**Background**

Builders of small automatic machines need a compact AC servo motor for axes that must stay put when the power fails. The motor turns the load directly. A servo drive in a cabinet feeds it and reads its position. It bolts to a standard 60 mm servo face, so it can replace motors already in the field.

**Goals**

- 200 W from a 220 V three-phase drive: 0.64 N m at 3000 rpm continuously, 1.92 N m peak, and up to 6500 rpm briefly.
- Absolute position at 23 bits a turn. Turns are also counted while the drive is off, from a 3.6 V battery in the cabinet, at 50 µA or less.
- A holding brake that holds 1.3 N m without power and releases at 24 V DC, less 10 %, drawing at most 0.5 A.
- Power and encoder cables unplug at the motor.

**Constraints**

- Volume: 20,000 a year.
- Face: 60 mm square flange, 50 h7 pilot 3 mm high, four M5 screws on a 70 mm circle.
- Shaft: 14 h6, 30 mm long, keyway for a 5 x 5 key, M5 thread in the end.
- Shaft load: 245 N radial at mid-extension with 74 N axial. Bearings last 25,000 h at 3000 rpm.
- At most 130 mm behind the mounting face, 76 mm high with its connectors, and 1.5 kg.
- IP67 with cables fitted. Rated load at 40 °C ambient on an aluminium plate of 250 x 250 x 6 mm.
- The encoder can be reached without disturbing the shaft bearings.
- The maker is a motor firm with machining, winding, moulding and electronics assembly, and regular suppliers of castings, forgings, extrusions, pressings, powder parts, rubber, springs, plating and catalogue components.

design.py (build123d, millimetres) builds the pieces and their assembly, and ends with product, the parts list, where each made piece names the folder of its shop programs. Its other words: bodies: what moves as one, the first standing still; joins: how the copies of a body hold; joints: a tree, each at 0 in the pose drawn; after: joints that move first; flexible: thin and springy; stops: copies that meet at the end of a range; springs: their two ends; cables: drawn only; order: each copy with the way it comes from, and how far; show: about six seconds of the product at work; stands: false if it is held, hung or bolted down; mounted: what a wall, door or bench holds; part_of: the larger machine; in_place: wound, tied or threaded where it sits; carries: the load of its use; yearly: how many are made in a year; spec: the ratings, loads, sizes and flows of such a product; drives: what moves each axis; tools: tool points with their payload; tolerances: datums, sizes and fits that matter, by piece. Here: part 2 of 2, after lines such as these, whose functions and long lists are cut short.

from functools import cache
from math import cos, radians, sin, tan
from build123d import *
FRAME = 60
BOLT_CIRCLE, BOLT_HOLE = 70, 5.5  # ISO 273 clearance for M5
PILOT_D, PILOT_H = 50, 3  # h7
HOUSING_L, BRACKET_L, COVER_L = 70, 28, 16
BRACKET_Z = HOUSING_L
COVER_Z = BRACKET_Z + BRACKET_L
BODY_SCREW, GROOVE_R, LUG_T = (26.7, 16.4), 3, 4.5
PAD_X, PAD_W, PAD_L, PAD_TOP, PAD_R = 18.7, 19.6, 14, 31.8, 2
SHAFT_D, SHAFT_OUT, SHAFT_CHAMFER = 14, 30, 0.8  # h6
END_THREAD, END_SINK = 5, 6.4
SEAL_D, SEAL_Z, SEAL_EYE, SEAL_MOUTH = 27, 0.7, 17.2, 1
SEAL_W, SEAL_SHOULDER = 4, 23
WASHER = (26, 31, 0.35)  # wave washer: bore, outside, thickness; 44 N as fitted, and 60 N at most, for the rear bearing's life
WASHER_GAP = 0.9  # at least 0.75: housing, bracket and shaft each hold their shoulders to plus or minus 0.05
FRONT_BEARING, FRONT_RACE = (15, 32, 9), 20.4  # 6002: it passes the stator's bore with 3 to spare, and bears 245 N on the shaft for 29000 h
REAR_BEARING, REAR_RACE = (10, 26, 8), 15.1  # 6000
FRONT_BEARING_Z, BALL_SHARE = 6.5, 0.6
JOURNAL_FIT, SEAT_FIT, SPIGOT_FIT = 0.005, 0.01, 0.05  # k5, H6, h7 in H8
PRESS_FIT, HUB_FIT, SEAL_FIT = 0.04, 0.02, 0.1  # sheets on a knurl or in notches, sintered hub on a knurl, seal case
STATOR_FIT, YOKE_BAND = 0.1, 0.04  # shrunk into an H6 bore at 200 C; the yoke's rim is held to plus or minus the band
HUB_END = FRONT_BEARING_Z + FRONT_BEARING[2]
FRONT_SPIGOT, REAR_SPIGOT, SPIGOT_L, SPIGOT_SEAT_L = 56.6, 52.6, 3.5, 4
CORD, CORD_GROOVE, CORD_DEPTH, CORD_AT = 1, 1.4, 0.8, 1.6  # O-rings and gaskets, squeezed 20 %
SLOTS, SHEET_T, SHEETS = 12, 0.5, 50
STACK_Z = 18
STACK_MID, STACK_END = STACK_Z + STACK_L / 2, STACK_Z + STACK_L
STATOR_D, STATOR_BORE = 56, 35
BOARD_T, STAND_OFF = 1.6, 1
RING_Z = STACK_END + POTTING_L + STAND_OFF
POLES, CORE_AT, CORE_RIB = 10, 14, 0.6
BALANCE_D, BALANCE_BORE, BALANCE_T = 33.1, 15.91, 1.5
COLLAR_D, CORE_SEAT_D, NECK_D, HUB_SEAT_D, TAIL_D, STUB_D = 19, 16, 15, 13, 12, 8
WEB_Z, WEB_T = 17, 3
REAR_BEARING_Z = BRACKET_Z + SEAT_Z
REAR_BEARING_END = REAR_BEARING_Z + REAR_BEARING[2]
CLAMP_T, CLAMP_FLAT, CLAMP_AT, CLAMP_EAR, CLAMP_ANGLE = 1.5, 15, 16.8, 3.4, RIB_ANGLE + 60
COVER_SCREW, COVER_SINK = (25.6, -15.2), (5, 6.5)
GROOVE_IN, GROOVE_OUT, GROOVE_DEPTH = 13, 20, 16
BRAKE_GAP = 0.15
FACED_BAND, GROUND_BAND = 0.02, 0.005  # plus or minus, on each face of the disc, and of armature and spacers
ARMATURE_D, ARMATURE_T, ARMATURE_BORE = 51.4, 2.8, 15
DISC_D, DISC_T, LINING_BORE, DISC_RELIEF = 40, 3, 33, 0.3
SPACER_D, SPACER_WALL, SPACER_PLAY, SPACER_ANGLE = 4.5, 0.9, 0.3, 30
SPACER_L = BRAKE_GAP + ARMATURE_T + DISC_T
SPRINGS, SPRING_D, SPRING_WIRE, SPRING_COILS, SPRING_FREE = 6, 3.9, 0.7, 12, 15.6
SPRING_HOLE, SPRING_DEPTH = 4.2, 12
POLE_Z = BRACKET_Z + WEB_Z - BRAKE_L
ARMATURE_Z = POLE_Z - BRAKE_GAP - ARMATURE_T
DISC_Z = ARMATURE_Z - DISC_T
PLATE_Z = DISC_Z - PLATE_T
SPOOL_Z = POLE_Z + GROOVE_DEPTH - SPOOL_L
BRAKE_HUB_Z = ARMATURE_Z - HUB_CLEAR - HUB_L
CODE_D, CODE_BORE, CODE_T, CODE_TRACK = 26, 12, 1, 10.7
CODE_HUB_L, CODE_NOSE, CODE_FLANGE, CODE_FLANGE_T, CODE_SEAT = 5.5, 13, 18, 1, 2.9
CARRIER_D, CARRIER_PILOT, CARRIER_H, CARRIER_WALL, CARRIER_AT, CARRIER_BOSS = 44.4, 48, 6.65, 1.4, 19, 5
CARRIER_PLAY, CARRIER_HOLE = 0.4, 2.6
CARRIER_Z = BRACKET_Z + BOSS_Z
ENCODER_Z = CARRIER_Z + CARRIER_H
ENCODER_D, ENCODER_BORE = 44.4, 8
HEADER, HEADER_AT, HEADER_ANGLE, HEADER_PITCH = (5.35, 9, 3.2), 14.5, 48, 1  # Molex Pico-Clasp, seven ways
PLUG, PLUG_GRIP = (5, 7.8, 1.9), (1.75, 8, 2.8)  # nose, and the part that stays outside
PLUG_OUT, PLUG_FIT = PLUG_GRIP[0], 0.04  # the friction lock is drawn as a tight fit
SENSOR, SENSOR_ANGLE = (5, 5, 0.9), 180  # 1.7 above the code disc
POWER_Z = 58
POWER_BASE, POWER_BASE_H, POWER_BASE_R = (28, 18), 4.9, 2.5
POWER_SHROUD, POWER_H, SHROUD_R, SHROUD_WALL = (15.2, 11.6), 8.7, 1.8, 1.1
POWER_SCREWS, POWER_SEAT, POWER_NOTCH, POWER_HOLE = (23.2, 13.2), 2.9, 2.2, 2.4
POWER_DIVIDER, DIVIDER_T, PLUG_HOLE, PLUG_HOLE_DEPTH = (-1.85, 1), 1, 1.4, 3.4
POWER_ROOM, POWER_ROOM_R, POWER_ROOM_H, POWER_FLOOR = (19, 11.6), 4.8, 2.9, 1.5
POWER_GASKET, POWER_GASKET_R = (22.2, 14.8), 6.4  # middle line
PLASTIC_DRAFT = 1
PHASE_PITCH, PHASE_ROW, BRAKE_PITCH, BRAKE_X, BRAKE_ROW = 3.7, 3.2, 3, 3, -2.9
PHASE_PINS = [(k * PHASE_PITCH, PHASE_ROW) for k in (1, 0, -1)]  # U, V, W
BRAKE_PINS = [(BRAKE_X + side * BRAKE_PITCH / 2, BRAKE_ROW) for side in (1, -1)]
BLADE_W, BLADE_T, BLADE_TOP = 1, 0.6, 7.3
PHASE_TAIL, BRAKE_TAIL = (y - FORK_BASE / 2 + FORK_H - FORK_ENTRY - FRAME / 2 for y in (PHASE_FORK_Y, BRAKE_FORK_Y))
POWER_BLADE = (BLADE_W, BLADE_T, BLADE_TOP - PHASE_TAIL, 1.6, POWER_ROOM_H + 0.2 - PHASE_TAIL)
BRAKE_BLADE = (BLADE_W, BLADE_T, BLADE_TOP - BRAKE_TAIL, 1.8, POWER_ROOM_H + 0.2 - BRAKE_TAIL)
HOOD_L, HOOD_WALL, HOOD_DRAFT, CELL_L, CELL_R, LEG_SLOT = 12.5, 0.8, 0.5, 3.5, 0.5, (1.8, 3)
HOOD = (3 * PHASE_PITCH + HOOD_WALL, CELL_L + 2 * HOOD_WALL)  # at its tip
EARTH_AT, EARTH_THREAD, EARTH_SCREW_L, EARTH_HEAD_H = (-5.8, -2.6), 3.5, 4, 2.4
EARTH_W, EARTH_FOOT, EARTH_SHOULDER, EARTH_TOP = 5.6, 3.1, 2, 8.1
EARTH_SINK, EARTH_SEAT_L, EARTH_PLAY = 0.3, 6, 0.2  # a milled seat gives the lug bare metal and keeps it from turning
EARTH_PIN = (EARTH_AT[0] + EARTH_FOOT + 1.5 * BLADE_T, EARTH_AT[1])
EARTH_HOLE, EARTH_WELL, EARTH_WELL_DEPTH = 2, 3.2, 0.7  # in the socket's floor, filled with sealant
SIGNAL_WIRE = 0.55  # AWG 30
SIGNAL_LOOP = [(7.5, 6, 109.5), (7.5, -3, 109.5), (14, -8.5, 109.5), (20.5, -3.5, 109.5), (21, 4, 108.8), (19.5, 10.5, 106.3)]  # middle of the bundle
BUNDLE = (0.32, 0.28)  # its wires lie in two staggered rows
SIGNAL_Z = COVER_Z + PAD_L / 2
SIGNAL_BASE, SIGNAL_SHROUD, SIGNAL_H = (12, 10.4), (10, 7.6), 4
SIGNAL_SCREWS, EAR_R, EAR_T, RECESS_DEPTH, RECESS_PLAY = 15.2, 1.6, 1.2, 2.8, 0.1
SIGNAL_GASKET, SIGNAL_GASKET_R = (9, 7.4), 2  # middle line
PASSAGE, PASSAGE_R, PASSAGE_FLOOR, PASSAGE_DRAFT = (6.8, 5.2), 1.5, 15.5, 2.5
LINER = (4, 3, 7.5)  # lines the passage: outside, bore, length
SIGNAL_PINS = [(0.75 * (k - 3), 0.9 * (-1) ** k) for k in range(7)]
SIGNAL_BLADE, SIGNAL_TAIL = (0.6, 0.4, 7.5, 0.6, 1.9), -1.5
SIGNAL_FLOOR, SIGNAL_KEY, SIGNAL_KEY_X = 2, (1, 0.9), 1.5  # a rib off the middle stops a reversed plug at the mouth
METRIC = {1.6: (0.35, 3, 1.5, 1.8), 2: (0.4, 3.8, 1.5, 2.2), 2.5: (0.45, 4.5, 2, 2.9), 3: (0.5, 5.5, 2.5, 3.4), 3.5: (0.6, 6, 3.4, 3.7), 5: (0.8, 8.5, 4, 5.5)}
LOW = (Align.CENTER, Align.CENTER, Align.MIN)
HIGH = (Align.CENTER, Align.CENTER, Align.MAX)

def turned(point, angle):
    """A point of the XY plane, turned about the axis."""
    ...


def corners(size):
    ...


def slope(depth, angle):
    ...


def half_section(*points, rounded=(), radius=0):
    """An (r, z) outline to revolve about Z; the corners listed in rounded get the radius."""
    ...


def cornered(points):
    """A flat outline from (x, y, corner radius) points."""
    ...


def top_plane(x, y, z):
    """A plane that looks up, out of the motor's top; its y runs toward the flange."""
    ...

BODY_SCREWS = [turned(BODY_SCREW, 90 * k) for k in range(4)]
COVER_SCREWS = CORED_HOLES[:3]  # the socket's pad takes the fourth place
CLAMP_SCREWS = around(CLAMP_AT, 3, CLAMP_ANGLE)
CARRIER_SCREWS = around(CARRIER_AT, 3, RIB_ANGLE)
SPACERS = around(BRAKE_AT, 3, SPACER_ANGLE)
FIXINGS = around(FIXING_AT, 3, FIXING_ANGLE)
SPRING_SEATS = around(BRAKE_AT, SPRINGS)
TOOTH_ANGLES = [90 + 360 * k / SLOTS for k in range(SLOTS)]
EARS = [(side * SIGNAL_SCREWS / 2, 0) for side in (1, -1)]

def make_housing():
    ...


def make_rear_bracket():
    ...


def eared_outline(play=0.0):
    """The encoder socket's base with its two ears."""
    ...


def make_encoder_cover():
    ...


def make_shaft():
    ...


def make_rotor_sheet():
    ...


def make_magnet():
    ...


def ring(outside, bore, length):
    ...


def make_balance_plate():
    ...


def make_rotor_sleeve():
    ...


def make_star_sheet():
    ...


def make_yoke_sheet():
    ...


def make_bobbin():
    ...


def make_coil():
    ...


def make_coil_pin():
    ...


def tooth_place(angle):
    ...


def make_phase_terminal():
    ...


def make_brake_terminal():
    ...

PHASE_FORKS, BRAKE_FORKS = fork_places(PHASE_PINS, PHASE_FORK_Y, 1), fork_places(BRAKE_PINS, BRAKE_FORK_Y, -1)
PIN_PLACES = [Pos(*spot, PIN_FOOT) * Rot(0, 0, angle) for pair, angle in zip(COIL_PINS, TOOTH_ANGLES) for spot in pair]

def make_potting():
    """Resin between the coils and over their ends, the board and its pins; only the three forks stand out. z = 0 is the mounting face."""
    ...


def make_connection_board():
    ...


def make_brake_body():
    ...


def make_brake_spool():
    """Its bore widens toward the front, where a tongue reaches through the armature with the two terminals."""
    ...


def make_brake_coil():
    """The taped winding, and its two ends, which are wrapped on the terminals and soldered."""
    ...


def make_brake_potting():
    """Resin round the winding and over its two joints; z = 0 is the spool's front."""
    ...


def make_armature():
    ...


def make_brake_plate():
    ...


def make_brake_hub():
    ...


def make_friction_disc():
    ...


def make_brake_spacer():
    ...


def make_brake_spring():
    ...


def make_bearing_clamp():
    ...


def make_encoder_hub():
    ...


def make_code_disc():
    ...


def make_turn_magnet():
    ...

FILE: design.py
def make_encoder_carrier():
    r, pilot, lean = CARRIER_D / 2, (CARRIER_PILOT - CARRIER_PLAY) / 2, slope(CARRIER_H, PLASTIC_DRAFT)
    with BuildPart() as carrier:
        revolve(half_section((r - CARRIER_WALL - lean, 0), (pilot - 0.3, 0), (pilot, 0.3), (pilot, CARRIER_WALL), (r + lean, CARRIER_WALL), (r, CARRIER_H), (r - CARRIER_WALL, CARRIER_H)), Axis.Z)
        with BuildSketch():
            with Locations(*CARRIER_SCREWS):
                Circle(CARRIER_BOSS / 2 + lean)
        extrude(amount=CARRIER_H, taper=PLASTIC_DRAFT)
        with Locations(*CARRIER_SCREWS):
            Hole(CARRIER_HOLE / 2)
    return carrier.part


def make_encoder_board():
    with BuildPart() as board:
        add(ring(ENCODER_D, ENCODER_BORE, BOARD_T))
        with Locations(*CARRIER_SCREWS):
            Hole(METRIC[2][3] / 2)
    return board.part


# ---------------------------------------------------------------- sockets (Z up, Y toward the flange)

def gasket_groove(size, radius):
    with BuildSketch() as frame:
        RectangleRounded(size[0] + CORD_GROOVE, size[1] + CORD_GROOVE, radius + CORD_GROOVE / 2)
        RectangleRounded(size[0] - CORD_GROOVE, size[1] - CORD_GROOVE, radius - CORD_GROOVE / 2, mode=Mode.SUBTRACT)
    return frame.sketch


def gasket(size, radius):
    """A round cord, moulded to the shape of its groove."""
    with BuildPart() as piece:
        with BuildSketch(mode=Mode.PRIVATE) as middle:
            RectangleRounded(*size, radius)
        path = middle.wire()
        with BuildSketch(Plane(path @ 0, z_dir=path % 0)):
            Circle(CORD / 2)
        sweep(path=path)
    return piece.part


def make_power_gasket():
    return gasket(POWER_GASKET, POWER_GASKET_R)


def make_encoder_gasket():
    return gasket(SIGNAL_GASKET, SIGNAL_GASKET_R)


def blade_corners(blade):
    """A contact, flat: tail, a shoulder that the plastic grips, and a blade with a lead-in."""
    w, _, length, tail_w, tail_l = blade
    tail, grip = tail_w / 2, tail_w / 2 + 0.2
    side = [(tail, 0, tail_w / 4), (tail, tail_l, 0.05), (grip, tail_l + 0.2, 0.15), (grip, tail_l + 0.8, 0.15), (w / 2, tail_l + 1, 0.05), (w / 2, length - 0.6, 0.3), (w / 2 - 0.1, length, 0.15)]
    return side + [(-x, y, r) for x, y, r in reversed(side)]


def contact(blade):
    with BuildPart() as piece:
        extrude(cornered(blade_corners(blade)), blade[1])
    return piece.part


def make_power_contact():
    return contact(POWER_BLADE)


def make_brake_contact():
    return contact(BRAKE_BLADE)


def make_signal_contact():
    return contact(SIGNAL_BLADE)


def contact_places(pins, blade, tail, turn=0):
    """Upright in the socket, with the blade's width along X until it is turned."""
    return [Pos(x, y, tail) * Rot(0, 0, turn) * Location(Plane.XZ.offset(-blade[1] / 2)) for x, y in pins]


POWER_CONTACTS = contact_places(PHASE_PINS, POWER_BLADE, PHASE_TAIL)
BRAKE_CONTACTS = contact_places(BRAKE_PINS, BRAKE_BLADE, BRAKE_TAIL)
SIGNAL_CONTACTS = contact_places(SIGNAL_PINS, SIGNAL_BLADE, SIGNAL_TAIL, 90)


def earth_blade_corners():
    """One edge of the lug's upright part, as (across, height over its seat, corner radius)."""
    top = EARTH_TOP + EARTH_SINK
    return [(EARTH_W / 2, EARTH_SHOULDER, 0.3), (BLADE_W / 2, EARTH_SHOULDER + 0.8, 0.3), (BLADE_W / 2, top - 0.6, 0.3), (BLADE_W / 2 - 0.1, top, 0.15)]


def make_earth_lug():
    """An eye under the earth screw, bent up into the socket's earth blade."""
    edge, bend = earth_blade_corners(), 2 * BLADE_T
    with BuildPart() as lug:
        with BuildSketch():
            Circle(EARTH_W / 2)
            Rectangle(EARTH_FOOT, EARTH_W, align=(Align.MIN, Align.CENTER))
            Circle(METRIC[EARTH_THREAD][3] / 2, mode=Mode.SUBTRACT)
        extrude(amount=BLADE_T)
        revolve(lug.faces().sort_by(Axis.X)[-1], Axis((EARTH_FOOT, 0, bend), (0, -1, 0)), 90)
        with BuildSketch(Plane.YZ.offset(EARTH_FOOT + BLADE_T)):
            add(cornered([(-EARTH_W / 2, 0, 0.1), (EARTH_W / 2, 0, 0.1), *edge, *[(-y, z, r) for y, z, r in reversed(edge)]]))
            with Locations((0, bend)):
                Rectangle(2 * EARTH_W, 2 * bend, align=(Align.CENTER, Align.MAX), mode=Mode.SUBTRACT)
        extrude(amount=BLADE_T)
    return lug.part


def earth_well():
    """The way of the earth blade through the socket's floor."""
    hole, well, top = EARTH_HOLE / 2, EARTH_WELL / 2, POWER_ROOM_H + POWER_FLOOR
    with BuildPart() as way:
        revolve(half_section((0, POWER_ROOM_H), (hole, POWER_ROOM_H), (hole, top - EARTH_WELL_DEPTH), (well, top), (0, top)), Axis.Z)
    return way.part


def make_earth_seal():
    with BuildPart() as seal:
        add(earth_well())
        with Locations((EARTH_AT[0] - EARTH_PIN[0], 0, -EARTH_SINK)):
            add(make_earth_lug(), mode=Mode.SUBTRACT)
    return seal.part


def socket_room():
    """The hollow under the socket, beside and behind the hood, for the earth screw and the brake's blades."""
    with BuildPart() as room:
        with BuildSketch():
            RectangleRounded(*POWER_ROOM, POWER_ROOM_R)
            with Locations((0, PHASE_ROW)):
                Rectangle(*POWER_ROOM, align=(Align.CENTER, Align.MIN), mode=Mode.SUBTRACT)
        extrude(amount=POWER_ROOM_H, taper=PLASTIC_DRAFT)
        with Locations(EARTH_AT):
            head = METRIC[EARTH_THREAD][1] / 2 + EARTH_PLAY
            Cone(head, head - slope(POWER_ROOM_H, PLASTIC_DRAFT), POWER_ROOM_H, align=LOW)
    return room.part


def hood_cells():
    """A cell round each phase's tail, with a slot in front for its fork's leg."""
    length = HOOD_L + POWER_ROOM_H
    with BuildPart() as cell:
        for z, lean in ((-HOOD_L, 0), (POWER_ROOM_H, slope(length, HOOD_DRAFT))):
            with BuildSketch(Plane.XY.offset(z)):
                RectangleRounded(PHASE_PITCH - HOOD_WALL - 2 * lean, CELL_L - 2 * lean, CELL_R - lean)
        loft(ruled=True)
        with BuildSketch(Plane.XY.offset(-HOOD_L)):
            Rectangle(LEG_SLOT[0], CELL_L, align=(Align.CENTER, Align.MIN))
        extrude(amount=LEG_SLOT[1], taper=PLASTIC_DRAFT)
    with BuildPart() as cells:
        with Locations(*PHASE_PINS):
            add(cell.part)
    return cells.part


def power_socket_body():
    """The moulding, before the contacts take their room in it."""
    floor, inside = POWER_ROOM_H + POWER_FLOOR, (POWER_SHROUD[0] - 2 * SHROUD_WALL, POWER_SHROUD[1] - 2 * SHROUD_WALL)
    lean = slope(HOOD_L + POWER_ROOM_H, HOOD_DRAFT)
    with BuildPart() as socket:
        with BuildSketch():
            RectangleRounded(*POWER_BASE, POWER_BASE_R)
        extrude(amount=POWER_BASE_H, taper=PLASTIC_DRAFT)
        with BuildSketch(Plane.XY.offset(POWER_BASE_H)):
            RectangleRounded(*POWER_SHROUD, SHROUD_R)
        extrude(amount=POWER_H - POWER_BASE_H, taper=PLASTIC_DRAFT)
        with BuildSketch(Plane.XY.offset(POWER_SEAT)):
            with GridLocations(POWER_SCREWS[0] + 2 * POWER_NOTCH, POWER_SCREWS[1] + 2 * POWER_NOTCH, 2, 2):
                RectangleRounded(4 * POWER_NOTCH, 4 * POWER_NOTCH, POWER_NOTCH)
        extrude(amount=POWER_BASE_H, mode=Mode.SUBTRACT)
        with BuildSketch(Plane.XY.offset(POWER_H)):
            RectangleRounded(*inside, SHROUD_R - SHROUD_WALL)
            with Locations(tuple(v - DIVIDER_T / 2 for v in POWER_DIVIDER)):  # it walls off one corner, and so keys the plug
                Rectangle(inside[0], DIVIDER_T, align=Align.MIN, mode=Mode.SUBTRACT)
                Rectangle(DIVIDER_T, inside[1], align=Align.MIN, mode=Mode.SUBTRACT)
        extrude(amount=floor - POWER_H, taper=PLASTIC_DRAFT, mode=Mode.SUBTRACT)
        add(socket_room(), mode=Mode.SUBTRACT)
        with BuildSketch(Plane.XY.offset(POWER_ROOM_H)):
            with Locations((0, PHASE_ROW)):
                RectangleRounded(HOOD[0] + 2 * lean, HOOD[1] + 2 * lean, CELL_R + HOOD_WALL + lean)
        extrude(amount=-HOOD_L - POWER_ROOM_H, taper=HOOD_DRAFT)
        chamfer(socket.edges().group_by(Axis.Z)[0], 0.3)
        add(hood_cells(), mode=Mode.SUBTRACT)
        with Locations(EARTH_PIN):
            add(earth_well(), mode=Mode.SUBTRACT)
        extrude(gasket_groove(POWER_GASKET, POWER_GASKET_R), CORD_DEPTH, mode=Mode.SUBTRACT)
        with GridLocations(*POWER_SCREWS, 2, 2):
            Hole(POWER_HOLE / 2)
        with Locations((0, 0, POWER_BASE_H)), GridLocations(POWER_SCREWS[0], 0, 2, 1):
            Cylinder(PLUG_HOLE / 2, PLUG_HOLE_DEPTH, align=HIGH, mode=Mode.SUBTRACT)  # for the 1.6 mm thread-forming screws of the power cable's plug
    return socket.part


def make_power_socket():
    with BuildPart() as socket:
        add(power_socket_body())
        with Locations(*POWER_CONTACTS):
            add(make_power_contact(), mode=Mode.SUBTRACT)
        with Locations(*BRAKE_CONTACTS):
            add(make_brake_contact(), mode=Mode.SUBTRACT)
    return socket.part


def encoder_socket_body():
    """The moulding, before the contacts take their room in it."""
    top = RECESS_DEPTH + SIGNAL_H
    with BuildPart() as socket:
        extrude(eared_outline(), EAR_T)
        with BuildSketch():
            RectangleRounded(*SIGNAL_BASE, EAR_R)
        extrude(amount=RECESS_DEPTH)
        with BuildSketch(Plane.XY.offset(RECESS_DEPTH)):
            RectangleRounded(*SIGNAL_SHROUD, SHROUD_R)
        extrude(amount=SIGNAL_H, taper=PLASTIC_DRAFT)
        with BuildSketch(Plane.XY.offset(top)):
            RectangleRounded(SIGNAL_SHROUD[0] - 2 * SHROUD_WALL, SIGNAL_SHROUD[1] - 2 * SHROUD_WALL, SHROUD_R - SHROUD_WALL)
            with Locations((SIGNAL_KEY_X, SHROUD_WALL - SIGNAL_SHROUD[1] / 2)):
                Rectangle(SIGNAL_KEY[0], 2 * SIGNAL_KEY[1], mode=Mode.SUBTRACT)
        extrude(amount=SIGNAL_FLOOR - top, taper=PLASTIC_DRAFT, mode=Mode.SUBTRACT)
        extrude(gasket_groove(SIGNAL_GASKET, SIGNAL_GASKET_R), CORD_DEPTH, mode=Mode.SUBTRACT)
        with Locations(*EARS):
            Hole(METRIC[1.6][3] / 2)
    return socket.part


def make_encoder_socket():
    with BuildPart() as socket:
        add(encoder_socket_body())
        with Locations(*SIGNAL_CONTACTS):
            add(make_signal_contact(), mode=Mode.SUBTRACT)
    return socket.part


# ---------------------------------------------------------------- bought parts

def make_screw(d, length):
    """ISO 4762 socket cap screw."""
    pitch, head, key, _ = METRIC[d]
    with BuildPart() as screw:
        revolve(half_section((0, -length), (0.38 * d, -length), (d / 2, 0.12 * d - length), (d / 2, 0), (head / 2, 0), (head / 2, 0.9 * d), (head / 2 - 0.08 * d, d), (0, d)), Axis.Z)
        with BuildSketch(Plane.XY.offset(d)):
            RegularPolygon(key / 2, 6, major_radius=False)
        extrude(amount=-0.55 * d, mode=Mode.SUBTRACT)
    return screw.part


def raceway(bearing, play=0.0):
    """The ring that the balls sweep."""
    bore, outside, width = bearing
    with BuildPart() as balls:
        with Locations((0, 0, width / 2)):
            Torus((bore + outside) / 4, BALL_SHARE * (outside - bore) / 4 + play)
    return balls.part


def make_inner_ring(bearing, race):
    bore, _, width = bearing
    with BuildPart() as inner:
        add(ring(race, bore, width))
        chamfer(inner.edges().filter_by(GeomType.CIRCLE).sort_by(SortBy.RADIUS)[:2], 0.3)
        add(raceway(bearing, 0.02), mode=Mode.SUBTRACT)
    return inner.part


def make_outer_ring(bearing, race):
    """Outer ring with its balls, cage and seals."""
    _, outside, width = bearing
    r, inner, land = outside / 2, race / 2 + 0.1, outside / 2 - 0.11 * outside
    with BuildPart() as outer:
        revolve(half_section((inner, 0.3), (land, 0.3), (land, 0), (r - 0.3, 0), (r, 0.3), (r, width - 0.3), (r - 0.3, width), (land, width), (land, width - 0.3), (inner, width - 0.3)), Axis.Z)
        add(raceway(bearing))
    return outer.part


def make_wave_washer():
    """Three waves, as fitted."""
    bore, outside, t = WASHER
    with BuildPart() as washer:
        for half in (0, 180):
            sections = []
            for angle in range(half, half + 181, 10):
                z = t / 2 + (WASHER_GAP - t) * (1 + cos(radians(3 * angle))) / 2
                sections.append(Rot(0, 0, angle) * Plane.XZ.location * Pos((bore + outside) / 4, z) * Face.make_rect((outside - bore) / 2, t))
            loft(sections, ruled=True)
    return washer.part


def make_seal_case():
    r, t = (SEAL_D + SEAL_FIT) / 2, 0.5
    with BuildPart() as case:
        revolve(half_section((SEAL_EYE / 2, 0), (r, 0), (r, SEAL_W - 0.4), (r - 0.2, SEAL_W), (r - t, SEAL_W), (r - t, t), (SEAL_EYE / 2, t)), Axis.Z)
    return case.part


def make_seal_lip():
    shaft, eye, t = SHAFT_D / 2, SEAL_EYE / 2, 0.5
    with BuildPart() as lip:
        revolve(half_section((shaft + 0.2, 0.1), (eye, 0.1), (eye, t), (eye + 2.5, t), (eye + 2.5, 1.2), (eye, 1.2), (eye - 0.3, 3.5), (shaft + 0.5, 3.5), (shaft - 0.1, 2.8), (shaft + 0.7, 1.2)), Axis.Z)
    return lip.part


def make_o_ring(seat):
    with BuildPart() as o_ring:
        Torus(seat / 2 - CORD_DEPTH + CORD / 2, CORD / 2)
    return o_ring.part


def make_sensor():
    with BuildPart() as sensor:
        Box(*SENSOR, align=HIGH)
    return sensor.part


def make_header():
    with BuildPart() as header:
        Box(*HEADER, align=LOW)
        with Locations((HEADER[0] / 2 + PLUG_OUT - PLUG[0] / 2, 0, HEADER[2] / 2)):
            Box(PLUG[0], PLUG[1] - PLUG_FIT, PLUG[2], mode=Mode.SUBTRACT)
    return header.part


def make_lead_plug():
    with BuildPart() as plug:
        Box(*PLUG)
        with Locations(((PLUG[0] - PLUG_OUT) / 2, 0, 0)):
            Box(*PLUG_GRIP)
    return plug.part


def make_lead_sleeve():
    return ring(*LINER)


def make_earth_screw():
    """ISO 7048 cheese head screw with a cross recess; the locking teeth under its head are left off"""
    d, (_, head, recess, _) = EARTH_THREAD, METRIC[EARTH_THREAD]
    with BuildPart() as screw:
        revolve(half_section((0, -EARTH_SCREW_L), (0.38 * d, -EARTH_SCREW_L), (d / 2, 0.12 * d - EARTH_SCREW_L), (d / 2, 0), (head / 2, 0), (head / 2 - 0.1, EARTH_HEAD_H), (0, EARTH_HEAD_H),
                             rounded=(5,), radius=0.4), Axis.Z)
        with BuildSketch(Plane.XY.offset(EARTH_HEAD_H)):
            Rectangle(recess, 0.8)
            Rectangle(0.8, recess)
        extrude(amount=-0.6 * EARTH_HEAD_H, mode=Mode.SUBTRACT)
    return screw.part


# ---------------------------------------------------------------- places

MOTOR = Location(Plane(origin=(0, 0, FRAME / 2), x_dir=(-1, 0, 0), z_dir=(0, 1, 0)))
POWER = MOTOR * Location(top_plane(0, FRAME / 2, POWER_Z))
SIGNAL = MOTOR * Location(top_plane(PAD_X, PAD_TOP - RECESS_DEPTH, SIGNAL_Z))
HEADER_PLACE = MOTOR * Rot(0, 0, HEADER_ANGLE) * Pos(HEADER_AT, 0, ENCODER_Z + BOARD_T)
PLUG_PLACE = HEADER_PLACE * Pos(HEADER[0] / 2 + PLUG_OUT - PLUG[0] / 2, 0, HEADER[2] / 2)
FORWARD = Rot(180, 0, 0)


def station(z, spot=(0, 0)):
    return MOTOR * Pos(*spot, z)


if __name__ == "__main__":
    star_sheet, yoke_sheet, rotor_sheet, magnet, balance_plate = make_star_sheet(), make_yoke_sheet(), make_rotor_sheet(), make_magnet(), make_balance_plate()
    bobbin, coil, coil_pin, spacer, spring = make_bobbin(), make_coil(), make_coil_pin(), make_brake_spacer(), make_brake_spring()
    power_contact, brake_contact, signal_contact = make_power_contact(), make_brake_contact(), make_signal_contact()
    phase_terminal, brake_terminal = make_phase_terminal(), make_brake_terminal()
    stack = [station(STACK_Z + k * SHEET_T) for k in range(SHEETS)]
    teeth = [MOTOR * tooth_place(angle) for angle in TOOTH_ANGLES]
    assembly = Compound(children=[
        station(0) * make_housing(),  # Housing-1
        station(BRACKET_Z) * make_rear_bracket(),  # Rear bracket-1
        station(COVER_Z) * make_encoder_cover(),  # Encoder cover-1
        station(SEAL_Z) * make_seal_case(),  # Oil seal case-1
        station(SEAL_Z) * make_seal_lip(),  # Oil seal lip-1
        station(FRONT_BEARING_Z - WASHER_GAP) * make_wave_washer(),  # Wave washer-1
        station(FRONT_BEARING_Z) * make_outer_ring(FRONT_BEARING, FRONT_RACE),  # Front bearing outer ring-1
        station(FRONT_BEARING_Z) * make_inner_ring(FRONT_BEARING, FRONT_RACE),  # Front bearing inner ring-1
        station(REAR_BEARING_Z) * make_outer_ring(REAR_BEARING, REAR_RACE),  # Rear bearing outer ring-1
        station(REAR_BEARING_Z) * make_inner_ring(REAR_BEARING, REAR_RACE),  # Rear bearing inner ring-1
        station(REAR_BEARING_END) * make_bearing_clamp(),  # Bearing clamp-1
        *[station(REAR_BEARING_END + CLAMP_T, spot) * make_screw(2.5, 6) for spot in CLAMP_SCREWS],  # Clamp screw
        station(BRACKET_Z - CORD_AT) * make_o_ring(FRONT_SPIGOT),  # Front O-ring-1
        station(COVER_Z + CORD_AT) * make_o_ring(REAR_SPIGOT),  # Rear O-ring-1
        *[station(BRACKET_Z + LUG_T, spot) * make_screw(3, 12) for spot in BODY_SCREWS],  # Body screw
        *[station(COVER_Z + COVER_L - COVER_SINK[1], spot) * make_screw(2.5, 25) for spot in COVER_SCREWS],  # Cover screw
        *[place * star_sheet for place in stack],  # Star sheet
        *[place * yoke_sheet for place in stack],  # Yoke sheet
        *[place * bobbin for place in teeth],  # Bobbin
        *[place * coil for place in teeth],  # Stator coil
        *[MOTOR * place * coil_pin for place in PIN_PLACES],  # Coil pin
        station(0) * make_potting(),  # Potting-1
        station(RING_Z) * make_connection_board(),  # Connection board-1
        *[MOTOR * place * phase_terminal for place in PHASE_FORKS],  # Phase terminal
        station(0) * make_shaft(),  # Shaft-1
        *[place * rotor_sheet for place in stack],  # Rotor sheet
        *[station(STACK_Z) * Rot(0, 0, 360 * k / POLES) * magnet for k in range(POLES)],  # Rotor magnet
        *[station(z) * balance_plate for z in (STACK_Z - BALANCE_T, STACK_END)],  # Balance plate
        station(STACK_Z - BALANCE_T) * make_rotor_sleeve(),  # Rotor sleeve-1
        station(BRAKE_HUB_Z) * make_brake_hub(),  # Brake hub-1
        station(DISC_Z) * make_friction_disc(),  # Friction disc-1
        station(POLE_Z) * make_brake_body(),  # Brake body-1
        station(SPOOL_Z) * make_brake_spool(),  # Brake spool-1
        station(SPOOL_Z) * make_brake_coil(),  # Brake coil-1
        *[MOTOR * place * brake_terminal for place in BRAKE_FORKS],  # Brake terminal
        station(SPOOL_Z) * make_brake_potting(),  # Brake potting-1
        station(ARMATURE_Z) * make_armature(),  # Armature-1
        station(PLATE_Z) * make_brake_plate(),  # Brake plate-1
        *[station(DISC_Z, spot) * spacer for spot in SPACERS],  # Brake spacer
        *[station(POLE_Z - BRAKE_GAP, spot) * spring for spot in SPRING_SEATS],  # Brake spring
        *[station(PLATE_Z, spot) * FORWARD * make_screw(2.5, 12) for spot in SPACERS],  # Plate screw
        *[station(BRACKET_Z + WEB_Z + WEB_T, spot) * make_screw(2.5, 6) for spot in FIXINGS],  # Brake screw
        station(REAR_BEARING_END) * make_encoder_hub(),  # Encoder hub-1
        station(REAR_BEARING_END + CODE_SEAT) * make_code_disc(),  # Code disc-1
        station(REAR_BEARING_END + CODE_SEAT + CODE_T) * make_turn_magnet(),  # Turn magnet-1
        station(REAR_BEARING_END + CODE_HUB_L) * make_screw(3, 8),  # Hub screw-1
        station(CARRIER_Z) * make_encoder_carrier(),  # Encoder carrier-1
        station(ENCODER_Z) * make_encoder_board(),  # Encoder board-1
        station(ENCODER_Z, turned((CODE_TRACK, 0), SENSOR_ANGLE)) * make_sensor(),  # Encoder sensor-1
        HEADER_PLACE * make_header(),  # Board header-1
        PLUG_PLACE * make_lead_plug(),  # Lead plug-1
        *[station(ENCODER_Z + BOARD_T, spot) * make_screw(2, 12) for spot in CARRIER_SCREWS],  # Board screw
        POWER * make_power_socket(),  # Power socket-1
        *[POWER * place * power_contact for place in POWER_CONTACTS],  # Power contact
        *[POWER * place * brake_contact for place in BRAKE_CONTACTS],  # Brake contact
        POWER * Pos(0, 0, CORD_DEPTH / 2) * make_power_gasket(),  # Power gasket-1
        *[POWER * Pos(*spot, POWER_SEAT) * make_screw(2, 5) for spot in corners(POWER_SCREWS)],  # Socket screw
        POWER * Pos(*EARTH_AT, -EARTH_SINK) * make_earth_lug(),  # Earth lug-1
        POWER * Pos(*EARTH_AT, BLADE_T - EARTH_SINK) * make_earth_screw(),  # Earth screw-1
        POWER * Pos(*EARTH_PIN, 0) * make_earth_seal(),  # Earth seal-1
        MOTOR * Location(top_plane(PAD_X, PASSAGE_FLOOR, SIGNAL_Z)) * make_lead_sleeve(),  # Lead sleeve-1
        SIGNAL * make_encoder_socket(),  # Encoder socket-1
        *[SIGNAL * place * signal_contact for place in SIGNAL_CONTACTS],  # Signal contact
        SIGNAL * Pos(0, 0, CORD_DEPTH / 2) * make_encoder_gasket(),  # Encoder gasket-1
        *[SIGNAL * Pos(*spot, EAR_T) * make_screw(1.6, 4) for spot in EARS],  # Ear screw
    ])


# ---------------------------------------------------------------- product

REAR, FRONT, UP = [0, 1, 0], [0, -1, 0], [0, 0, 1]


def point(x, y, z, place=MOTOR):
    return [round(v, 3) for v in (place * Pos(x, y, z)).position]


def way(x, y, z, place=MOTOR):
    return [round(v, 4) for v in ((place * Pos(x, y, z)).position - place.position).normalized()]


def copies(name, count, first=1):
    return [f"{name}-{k}" for k in range(first, first + count)]


def put(names, side=None, travel=0):
    step = {"put": [names] if isinstance(names, str) else names}
    return {**step, "from": side, "travel": travel} if side else step


def stacked(name, side, travel):
    """The sheets of a stack, one on the other."""
    return [put(copy, side, travel) for copy in copies(name, SHEETS)]


def made(folder, material, finish, **more):
    return {"folder": folder, "material": material, "finish": finish, **more}


def bought(name, material, finish, grams):
    return {"bought": name, "material": material, "finish": finish, "grams": grams}


def two_faces(radius, thickness, band):
    """The tolerances of a flat piece whose thickness sets the brake's gap."""
    return {"datums": [[radius, 0, 0]], "features": [{"at": [radius, 0, z], "place": band} for z in (0, thickness)]}


def headings(points, first, last):
    """The direction of a smooth line at each of its points."""
    legs = [(Vector(b) - Vector(a)).normalized() for a, b in zip(points, points[1:])]
    return [Vector(first), *[(a + b).normalized() for a, b in zip(legs, legs[1:])], Vector(last)]


def line(points, first, last):
    return list(zip(points, headings(points, first, last)))


def wire(d, colour, stops):
    return {"d": d, "finish": f"{colour} plastic", "through": [["stator", point(*at), way(*heading)] for at, heading in stops]}


def signal_lead(k, colour):
    """Out of the plug and back over it, round the loop, and through the sleeve to a signal contact."""
    (u, v), out, across = SIGNAL_PINS[k], Vector(turned((1, 0), HEADER_ANGLE)), k - len(SIGNAL_PINS) // 2
    start = Vector(*turned((HEADER_AT + HEADER[0] / 2 + PLUG_OUT, across * HEADER_PITCH), HEADER_ANGLE), ENCODER_Z + BOARD_T + HEADER[2] / 2)
    up = Vector(0, 0, 1)
    bend = (SIGNAL_LOOP[0][2] - start.Z) / 2
    back = [(start, out), (start + (out + up) * bend, up), (start + up * 2 * bend, -out)]
    sleeve = [(PAD_X, y, SIGNAL_Z) for y in (PASSAGE_FLOOR, PASSAGE_FLOOR + LINER[2])]
    middle = line([*SIGNAL_LOOP, sleeve[0]], (-0.4, -1, 0), (0, 1, 0)) + [(sleeve[1], Vector(0, 1, 0))]
    bundle = [(Vector(at) + heading.cross(up).normalized() * across * BUNDLE[0] - up * BUNDLE[1] * (-1) ** k, heading) for at, heading in middle]
    return wire(SIGNAL_WIRE, colour, back + bundle + [((PAD_X + u, PAD_TOP - RECESS_DEPTH + SIGNAL_TAIL, SIGNAL_Z - v), (0, 1, 0))])

def wound_tooth(k):
    return {"group": f"tooth {k + 1}", "steps": [put(f"Bobbin-{k + 1}"), put(copies("Coil pin", 2, 2 * k + 1), REAR, 8), {"put": [f"Stator coil-{k + 1}"], "in_place": "wound"}]}


ROTOR = ["Shaft-1", *copies("Rotor sheet", SHEETS), *copies("Rotor magnet", POLES), *copies("Balance plate", 2), "Rotor sleeve-1", "Brake hub-1",
         "Front bearing inner ring-1", "Rear bearing inner ring-1", "Encoder hub-1", "Code disc-1", "Turn magnet-1", "Hub screw-1"]
POWER_INSERTS = [*copies("Power contact", len(PHASE_PINS)), *copies("Brake contact", len(BRAKE_PINS))]
JOURNALS = [[0, (bore + JOURNAL_FIT) / 2, z + width / 2] for (bore, _, width), z in ((FRONT_BEARING, FRONT_BEARING_Z), (REAR_BEARING, REAR_BEARING_Z))]
STEEL_SHEET, MOULDING, CASTING = "electrical steel M400-50A", "PBT-GF30 V0", "aluminium A380"
SCREWS = {"Body screw": "M3x12", "Cover screw": "M2.5x25", "Ear screw": "M1.6x4", "Clamp screw": "M2.5x6", "Plate screw": "M2.5x12", "Brake screw": "M2.5x6",
          "Board screw": "M2x12"}

product = {
    "name": "AC servo motor, 200 W, 60 mm flange, with brake and absolute encoder",
    "yearly": 20000,
    "pieces": {
        "Housing": made("housing", CASTING, "aluminium"),
        "Rear bracket": made("rear_bracket", CASTING, "black paint"),
        "Encoder cover": made("encoder_cover", CASTING, "black paint"),
        "Shaft": made("shaft", "steel C45", "polished steel"),
        "Rotor sheet": made("rotor_sheet", STEEL_SHEET, "steel"),
        "Balance plate": made("balance_plate", "brass C260", "brass"),
        "Rotor sleeve": made("rotor_sleeve", "stainless steel 304", "stainless steel"),
        "Star sheet": made("star_sheet", STEEL_SHEET, "steel"),
        "Yoke sheet": made("yoke_sheet", STEEL_SHEET, "steel"),
        "Bobbin": made("bobbin", "PPS-GF40", "#d8c9a3 plastic"),
        "Connection board": made("connection_board", "FR4", "green plastic"),
        "Brake body": made("brake_body", "sintered steel", "blackened steel"),  # a soft magnetic grade of pure iron
        "Brake spool": made("brake_spool", MOULDING, "black plastic"),
        "Armature": made("armature", "steel DC01", "nickel"),
        "Brake plate": made("brake_plate", "steel DC01", "nickel"),
        "Friction disc": made("friction_disc", "bakelite", "#5a4632 plastic"),  # a phenolic holding-brake lining with a static coefficient of 0.35 at least
        "Brake hub": made("brake_hub", "sintered steel", "steel"),
        "Brake spacer": made("brake_spacer", "stainless steel 303", "stainless steel"),
        "Brake spring": made("brake_spring", "spring steel", "steel"),
        "Bearing clamp": made("bearing_clamp", "steel DC01", "zinc steel"),
        "Encoder hub": made("encoder_hub", "aluminium 6061-T6", "aluminium"),
        "Encoder carrier": made("encoder_carrier", "PPS-GF40", "black plastic"),
        "Encoder board": made("encoder_board", "FR4", "green plastic"),
        "Power socket": made("power_socket", MOULDING, "black plastic"),
        "Encoder socket": made("encoder_socket", MOULDING, "black plastic"),
        "Power contact": made("power_contact", "phosphor bronze", "gold"),
        "Brake contact": made("brake_contact", "phosphor bronze", "gold"),
        "Earth lug": made("earth_lug", "brass C260", "tin"),
        "Phase terminal": made("phase_terminal", "phosphor bronze", "gold"),
        "Brake terminal": made("brake_terminal", "phosphor bronze", "gold"),
        "Signal contact": made("signal_contact", "phosphor bronze", "gold"),
        "Power gasket": made("power_gasket", "rubber NBR", "black rubber"),
        "Encoder gasket": made("encoder_gasket", "rubber NBR", "black rubber"),
        "Rotor magnet": bought("NdFeB magnet N42SH, loaf segment 8.4 x 2.7 x 25, nickel plated", "NdFeB", "nickel", 4),
        "Stator coil": bought("enamelled copper wire 0.355, class 200, 76 turns, 220 V 1.55 A", "copper", "copper", 4.9),
        "Coil pin": bought("pointed square solder pin 0.8 x 6.5 with swaged barbs, tinned brass", "brass", "tin", 0.04),  # drawn without its barbs
        "Potting": bought("epoxy potting resin, heat conducting, class F", "epoxy resin", "#e6e0d2 plastic", 20),
        "Brake potting": bought("epoxy potting resin, thin flowing, class F", "epoxy resin", "#e6e0d2 plastic", 2),
        "Earth seal": bought("soft polyurethane sealant for connectors, 125 C", "polyurethane sealant", "black rubber", 0.01),
        "Brake coil": bought("enamelled copper wire 0.212, class 180, 1320 turns under polyimide tape, 24 V 8.5 W", "copper", "copper", 44),
        "Front bearing outer ring": {"bought": "BEARING 6002"},
        "Front bearing inner ring": {"bought": "BEARING 6002"},
        "Rear bearing outer ring": {"bought": "BEARING 6000"},
        "Rear bearing inner ring": {"bought": "BEARING 6000"},
        "Wave washer": {**bought("wave spring washer 26 x 31 x 0.35 for a 6002 bearing, free height 2, 44 N within 20 % as fitted", "spring steel", "blackened steel", 0.6), "flexible": True},
        "Oil seal case": bought("radial shaft seal 14 x 27 x 4, steel case, NBR lip", "steel", "aluminium", 2.4),
        "Oil seal lip": bought("radial shaft seal 14 x 27 x 4, steel case, NBR lip", "rubber NBR", "black rubber", 0.4),
        "Front O-ring": {"bought": "ORING 55x1", "material": "rubber NBR"},
        "Rear O-ring": {"bought": "ORING 51x1", "material": "rubber NBR"},
        "Code disc": bought("glass code disc 26 x 12 x 1 with chrome tracks, absolute", "glass", "chrome", 1),
        "Turn magnet": bought("bonded NdFeB ring magnet 15 x 11.9 x 2, Br 0.65 T, two poles across, 150 C", "NdFeB", "black plastic", 0.8),
        "Encoder sensor": bought("reflective optical encoder chip with LED, 23 bit, QFN32 5 x 5, 3.3 V, 110 C", "epoxy resin", "black plastic", 0.1),
        "Board header": bought("Molex Pico-Clasp 202396-0707 header, 7 ways, 105 C", "PA6", "white plastic", 0.2),
        "Lead plug": bought("Molex Pico-Clasp 501330-0700 plug with crimp contacts, 7 ways, 105 C", "PBT", "white plastic", 0.1),
        "Lead sleeve": bought("silicone insulating sleeve 3 x 4, 7.5 long, as cable bush", "silicone", "white rubber", 0.05),
        "Earth screw": {**bought("ISO 7048 cheese head screw M3.5x4 with locking teeth, earth terminal", "steel", "zinc steel", 0.7),
                        "threads": [{"male": True, "d": EARTH_THREAD, "pitch": METRIC[EARTH_THREAD][0], "from": [0, 0, 0], "to": [0, 0, -EARTH_SCREW_L]}]},
        "Socket screw": {"bought": "ISO4762 M2x5", "finish": "stainless steel"},
        "Hub screw": {"bought": "ISO4762 M3x8", "material": "stainless steel 304", "finish": "stainless steel"},  # A2-70, not magnetic: it leads none of the brake's flux from the shaft to the turn latches
        **{name: {"bought": f"ISO4762 {size}", "finish": "blackened steel"} for name, size in SCREWS.items()},
    },
    "bodies": {"stator": ["Housing-1"], "rotor": ROTOR, "armature": ["Armature-1"], "disc": ["Friction disc-1"]},
    "joins": [
        # the strip comes with a bonding varnish, and the sheets are baked into stacks
        *[[a, b, "glue"] for name in ("Star sheet", "Yoke sheet", "Rotor sheet") for a, b in zip(copies(name, SHEETS), copies(name, SHEETS - 1, 2))],
        # the yoke is pressed on the star, and the housing shrunk on the yoke
        *[[f"Yoke sheet-{k}", other, "press"] for k in range(1, SHEETS + 1) for other in (f"Star sheet-{k}", "Housing-1")],
        *[[copy, "Shaft-1", "press"] for copy in (*copies("Rotor sheet", SHEETS), *copies("Balance plate", 2), "Brake hub-1", "Front bearing inner ring-1", "Rear bearing inner ring-1")],
        # each magnet is glued on its flat along the whole core as well; only plate and sleeve are listed
        *[[copy, other, "glue"] for copy in copies("Rotor magnet", POLES) for other in ("Balance plate-1", "Rotor sleeve-1")],
        # the resin also holds the far ends of both stacks
        *[[copy, "Potting-1", "glue"] for copy in (*copies("Bobbin", SLOTS), *copies("Stator coil", SLOTS), "Star sheet-1", "Yoke sheet-1")],
        *[[f"Stator coil-{k}", f"Bobbin-{k}", "linked"] for k in range(1, SLOTS + 1)],
        *[[f"Coil pin-{k + 1}", other, how] for k in range(2 * SLOTS)
          for other, how in ((f"Bobbin-{k // 2 + 1}", "press"), (f"Stator coil-{k // 2 + 1}", "solder"), ("Connection board-1", "solder"))],
        *[[copy, other, how] for copy in copies("Phase terminal", len(PHASE_PINS)) for other, how in (("Connection board-1", "solder"), ("Potting-1", "glue"))],
        ["Brake coil-1", "Brake spool-1", "linked"],
        *[[copy, other, how] for copy in copies("Brake terminal", len(BRAKE_PINS)) for other, how in (("Brake spool-1", "press"), ("Brake coil-1", "solder"))],
        ["Brake spool-1", "Brake body-1", "glue"],
        *[[copy, "Brake potting-1", "glue"] for copy in ("Brake coil-1", "Brake body-1")],
        *[[copy, "Encoder hub-1", "glue"] for copy in ("Code disc-1", "Turn magnet-1")],
        ["Encoder sensor-1", "Encoder board-1", "solder"],
        ["Board header-1", "Encoder board-1", "solder"],
        ["Lead plug-1", "Board header-1", "press"],  # a keyed plug with a friction lock, which a finger pulls out
        ["Hub screw-1", "Shaft-1", "glue"],  # all screws take thread locker; only the one that turns is listed
        ["Oil seal case-1", "Housing-1", "press"],
        *[[copy, "Power socket-1", "overmould"] for copy in POWER_INSERTS],
        *[[copy, "Earth seal-1", "glue"] for copy in ("Power socket-1", "Earth lug-1")],
        *[[copy, "Encoder socket-1", "overmould"] for copy in copies("Signal contact", len(SIGNAL_PINS))],
    ],
    "joints": [
        {"name": "shaft", "type": "hinge", "on": "stator", "moves": "rotor", "at": point(0, 0, 0), "axis": FRONT, "after": {"brake": BRAKE_GAP, "float": BRAKE_GAP / 2}},
        {"name": "brake", "type": "slide", "on": "stator", "moves": "armature", "at": point(0, 0, ARMATURE_Z), "axis": REAR, "range": [0, BRAKE_GAP]},
        {"name": "float", "type": "slide", "on": "rotor", "moves": "disc", "at": point(0, 0, DISC_Z), "axis": REAR, "range": [0, BRAKE_GAP], "after": {"brake": BRAKE_GAP}},
    ],
    "stops": [
        {"joint": "brake", "at": 0, "between": ["Armature-1", "Friction disc-1"]},
        {"joint": "brake", "at": BRAKE_GAP, "between": ["Armature-1", "Brake body-1"]},
        {"joint": "float", "at": 0, "between": ["Friction disc-1", "Brake plate-1"]},
        {"joint": "float", "at": BRAKE_GAP, "between": ["Friction disc-1", "Armature-1"]},
    ],
    "springs": [{"copy": copy, "from": ["armature", point(*spot, POLE_Z - BRAKE_GAP)], "to": ["stator", point(*spot, POLE_Z + SPRING_DEPTH)]}
                for copy, spot in zip(copies("Brake spring", SPRINGS), SPRING_SEATS)],
    "drives": [{"joint": "shaft", "by": ["Star sheet-1", "Rotor magnet-1"], "rated": 0.64, "peak": 1.92, "speed": 3000 * 6, "brake": True}],
    "tools": [{"on": "Shaft-1", "at": point(0, 0, -SHAFT_OUT / 2), "payload_kg": 25}],  # the permitted radial load of 245 N, as a weight
    # Supply, all from the servo drive in its cabinet, which holds the fuses, the overload protection and the brake's surge suppressor,
    # and whose stop circuit cuts the torque and drops the brake relay:
    #   220 V AC, three phases, 1.55 A rated and 4.8 A peak: power contacts, phase terminals, connection board, coil pins, stator coils
    #   protective earth: the blade of the earth lug, which its own screw holds on the housing
    #   24 V DC, 0.35 A, from the brake relay: brake contacts, brake terminals, brake coil
    #   5 V DC, 0.15 A, and the 3.6 V battery, 20 uA: signal contacts, lead set, encoder board; its RS-485 pair and the shield take the same way
    "cables": [signal_lead(k, colour) for k, colour in enumerate(("red", "black", "brown", "grey", "blue", "white", "green"))],
    "order": [
        *[wound_tooth(k) for k in range(SLOTS)],
        {"group": "yoke", "steps": stacked("Yoke sheet", REAR, 5)},
        {"group": "connection board", "steps": [put("Connection board-1"), put(copies("Phase terminal", len(PHASE_PINS)), REAR, 8)]},
        {"group": "stator", "steps": [
            *stacked("Star sheet", REAR, 5),
            *[put(f"@tooth {k + 1}", way(*turned((1, 0), angle), 0), 15) for k, angle in enumerate(TOOTH_ANGLES)],
            put("@yoke", FRONT, 35),
            put("@connection board", REAR, 10),
            {"put": ["Potting-1"], "in_place": "poured"}]},  # in a mould that holds the forks in their places
        {"group": "core", "steps": stacked("Rotor sheet", REAR, 5)},
        {"group": "rotor", "steps": [
            put("Shaft-1"), put("Balance plate-1", REAR, 85), put("@core", REAR, 85),
            *[put(copy, way(*turned((1, 0), 360 * k / POLES), 0), 10) for k, copy in enumerate(copies("Rotor magnet", POLES))],
            put("Balance plate-2", REAR, 60), put("Rotor sleeve-1", REAR, 85), put("Brake hub-1", REAR, 45),
            put(["Front bearing inner ring-1", "Front bearing outer ring-1"], FRONT, 55)]},
        {"group": "brake coil", "steps": [put("Brake spool-1"), {"put": ["Brake coil-1"], "in_place": "wound"}, put(copies("Brake terminal", len(BRAKE_PINS)), FRONT, 12)]},
        # the disc is centred by a gauge hub while the plate is screwed down, and the springs keep it so
        {"group": "brake", "steps": [
            put("Brake body-1"), put("@brake coil", FRONT, 20), {"put": ["Brake potting-1"], "in_place": "poured"}, put(copies("Brake spring", SPRINGS), FRONT, 20),
            put(copies("Brake spacer", 3), FRONT, 10), put("Armature-1", FRONT, 15), put("Friction disc-1", FRONT, 10), put("Brake plate-1", FRONT, 10), put(copies("Plate screw", 3), FRONT, 20)]},
        {"group": "bracket", "steps": [put("Rear bracket-1"), put("Front O-ring-1", FRONT, 10), put("Rear O-ring-1", REAR, 10)]},
        # built outside the stator, free of its pull: the brake is turned on to the hub's teeth in plain sight, with no power and no screw to draw it
        {"group": "rear unit", "steps": [
            put("@rotor"), put("@brake", REAR, 45), put("@bracket", REAR, 40), put(copies("Brake screw", 3), REAR, 25),
            put(["Rear bearing inner ring-1", "Rear bearing outer ring-1"], REAR, 20), put("Bearing clamp-1", REAR, 10), put(copies("Clamp screw", 3), REAR, 15)]},
        {"group": "encoder board", "steps": [put("Encoder board-1"), put("Encoder sensor-1", FRONT, 5), put("Board header-1", REAR, 5)]},
        # both sockets are moulded round their contacts, not pushed over them
        {"group": "power socket", "steps": [put(POWER_INSERTS), put("Power socket-1", UP, 22), put("Power gasket-1", [0, 0, -1], 15)]},
        {"group": "encoder socket", "steps": [put(copies("Signal contact", len(SIGNAL_PINS))), put("Encoder socket-1", UP, 12), put("Encoder gasket-1", [0, 0, -1], 5)]},
        {"group": "cover", "steps": [put("Encoder cover-1"), put("Lead sleeve-1", UP, 20), put("@encoder socket", UP, 10), put(copies("Ear screw", 2), UP, 12)]},
        put("Housing-1"),
        put("@stator", REAR, 60),
        put("Wave washer-1", REAR, 70),
        put("@rear unit", REAR, 105),  # guided by a centre in the shaft's front end
        put(copies("Body screw", 4), REAR, 45),
        put("Encoder hub-1", REAR, 10),
        put("Hub screw-1", REAR, 15),
        put("Code disc-1", REAR, 10),
        put("Turn magnet-1", REAR, 10),
        put("Encoder carrier-1", REAR, 15),
        put("@encoder board", REAR, 10),
        put(copies("Board screw", 3), REAR, 20),
        put("Lead plug-1", way(1, 0, 0, PLUG_PLACE), 10),
        put("@cover", REAR, 20),
        put(copies("Cover screw", 3), REAR, 35),
        put("Earth lug-1", UP, 8),
        put("Earth screw-1", UP, 8),
        put("@power socket", UP, 22),
        put(copies("Socket screw", 4), UP, 15),
        {"put": ["Earth seal-1"], "in_place": "poured"},
        put(["Oil seal case-1", "Oil seal lip-1"], FRONT, 40),
    ],
    "show": [
        {"move": {"brake": BRAKE_GAP}, "seconds": 0.3},
        {"move": {"float": BRAKE_GAP / 2}, "seconds": 0.1},
        {"move": {"shaft": 90}, "seconds": 0.8},
        {"move": {"shaft": -90}, "seconds": 1},
        {"move": {"shaft": 1080}, "seconds": 3.4, "steady": True},
        {"move": {"float": 0}, "seconds": 0.1},
        {"move": {"brake": 0}, "seconds": 0.3},
    ],
    "carries": [{"on": ["Shaft-1"], "newtons": 245}],
    "mounted": ["Housing-1"],
    "stands": False,
    "part_of": "machine axis",
    "tolerances": {
        "Housing": {"features": [{"at": [PILOT_D / 2, 0, -PILOT_H / 2], "size": "h7"}, {"at": [STATOR_D / 2, 0, STACK_MID], "size": "H6"}]},
        "Yoke sheet": {"features": [{"at": [(STATOR_D + STATOR_FIT) / 2, 0, SHEET_T / 2], "size": [-YOKE_BAND, YOKE_BAND]}]},
        # the journals are drawn at the middle of k5
        "Shaft": {"datums": [JOURNALS[0], [0, (COLLAR_D + FRONT_BEARING[0]) / 4, HUB_END]],
                  "features": [{"at": [0, -SHAFT_D / 2, -SHAFT_OUT / 2], "size": "h6"}, *[{"at": at, "size": "js5"} for at in JOURNALS]]},
        "Friction disc": two_faces((DISC_D + LINING_BORE) / 4, DISC_T, FACED_BAND),
        "Armature": two_faces(GROOVE_OUT, ARMATURE_T, GROUND_BAND),
        "Brake spacer": two_faces((SPACER_D - SPACER_WALL) / 2, SPACER_L, GROUND_BAND),
    },
    "spec": {
        "size": [FRAME, SHAFT_OUT + COVER_Z + COVER_L, FRAME + POWER_H], "grams": 1300, "volts": 220, "watts": 200, "ip": 67,
        "mates": [["Housing-1", f"PCD {BOLT_CIRCLE}"], ["Shaft-1", f"M{END_THREAD}"]],
        "loads": [{"on": "Shaft-1", "newtons": 74, "way": REAR, "at": point(0, 0, -SHAFT_OUT)}, {"joint": "shaft", "newton_metres": 1.92}],
    },
}
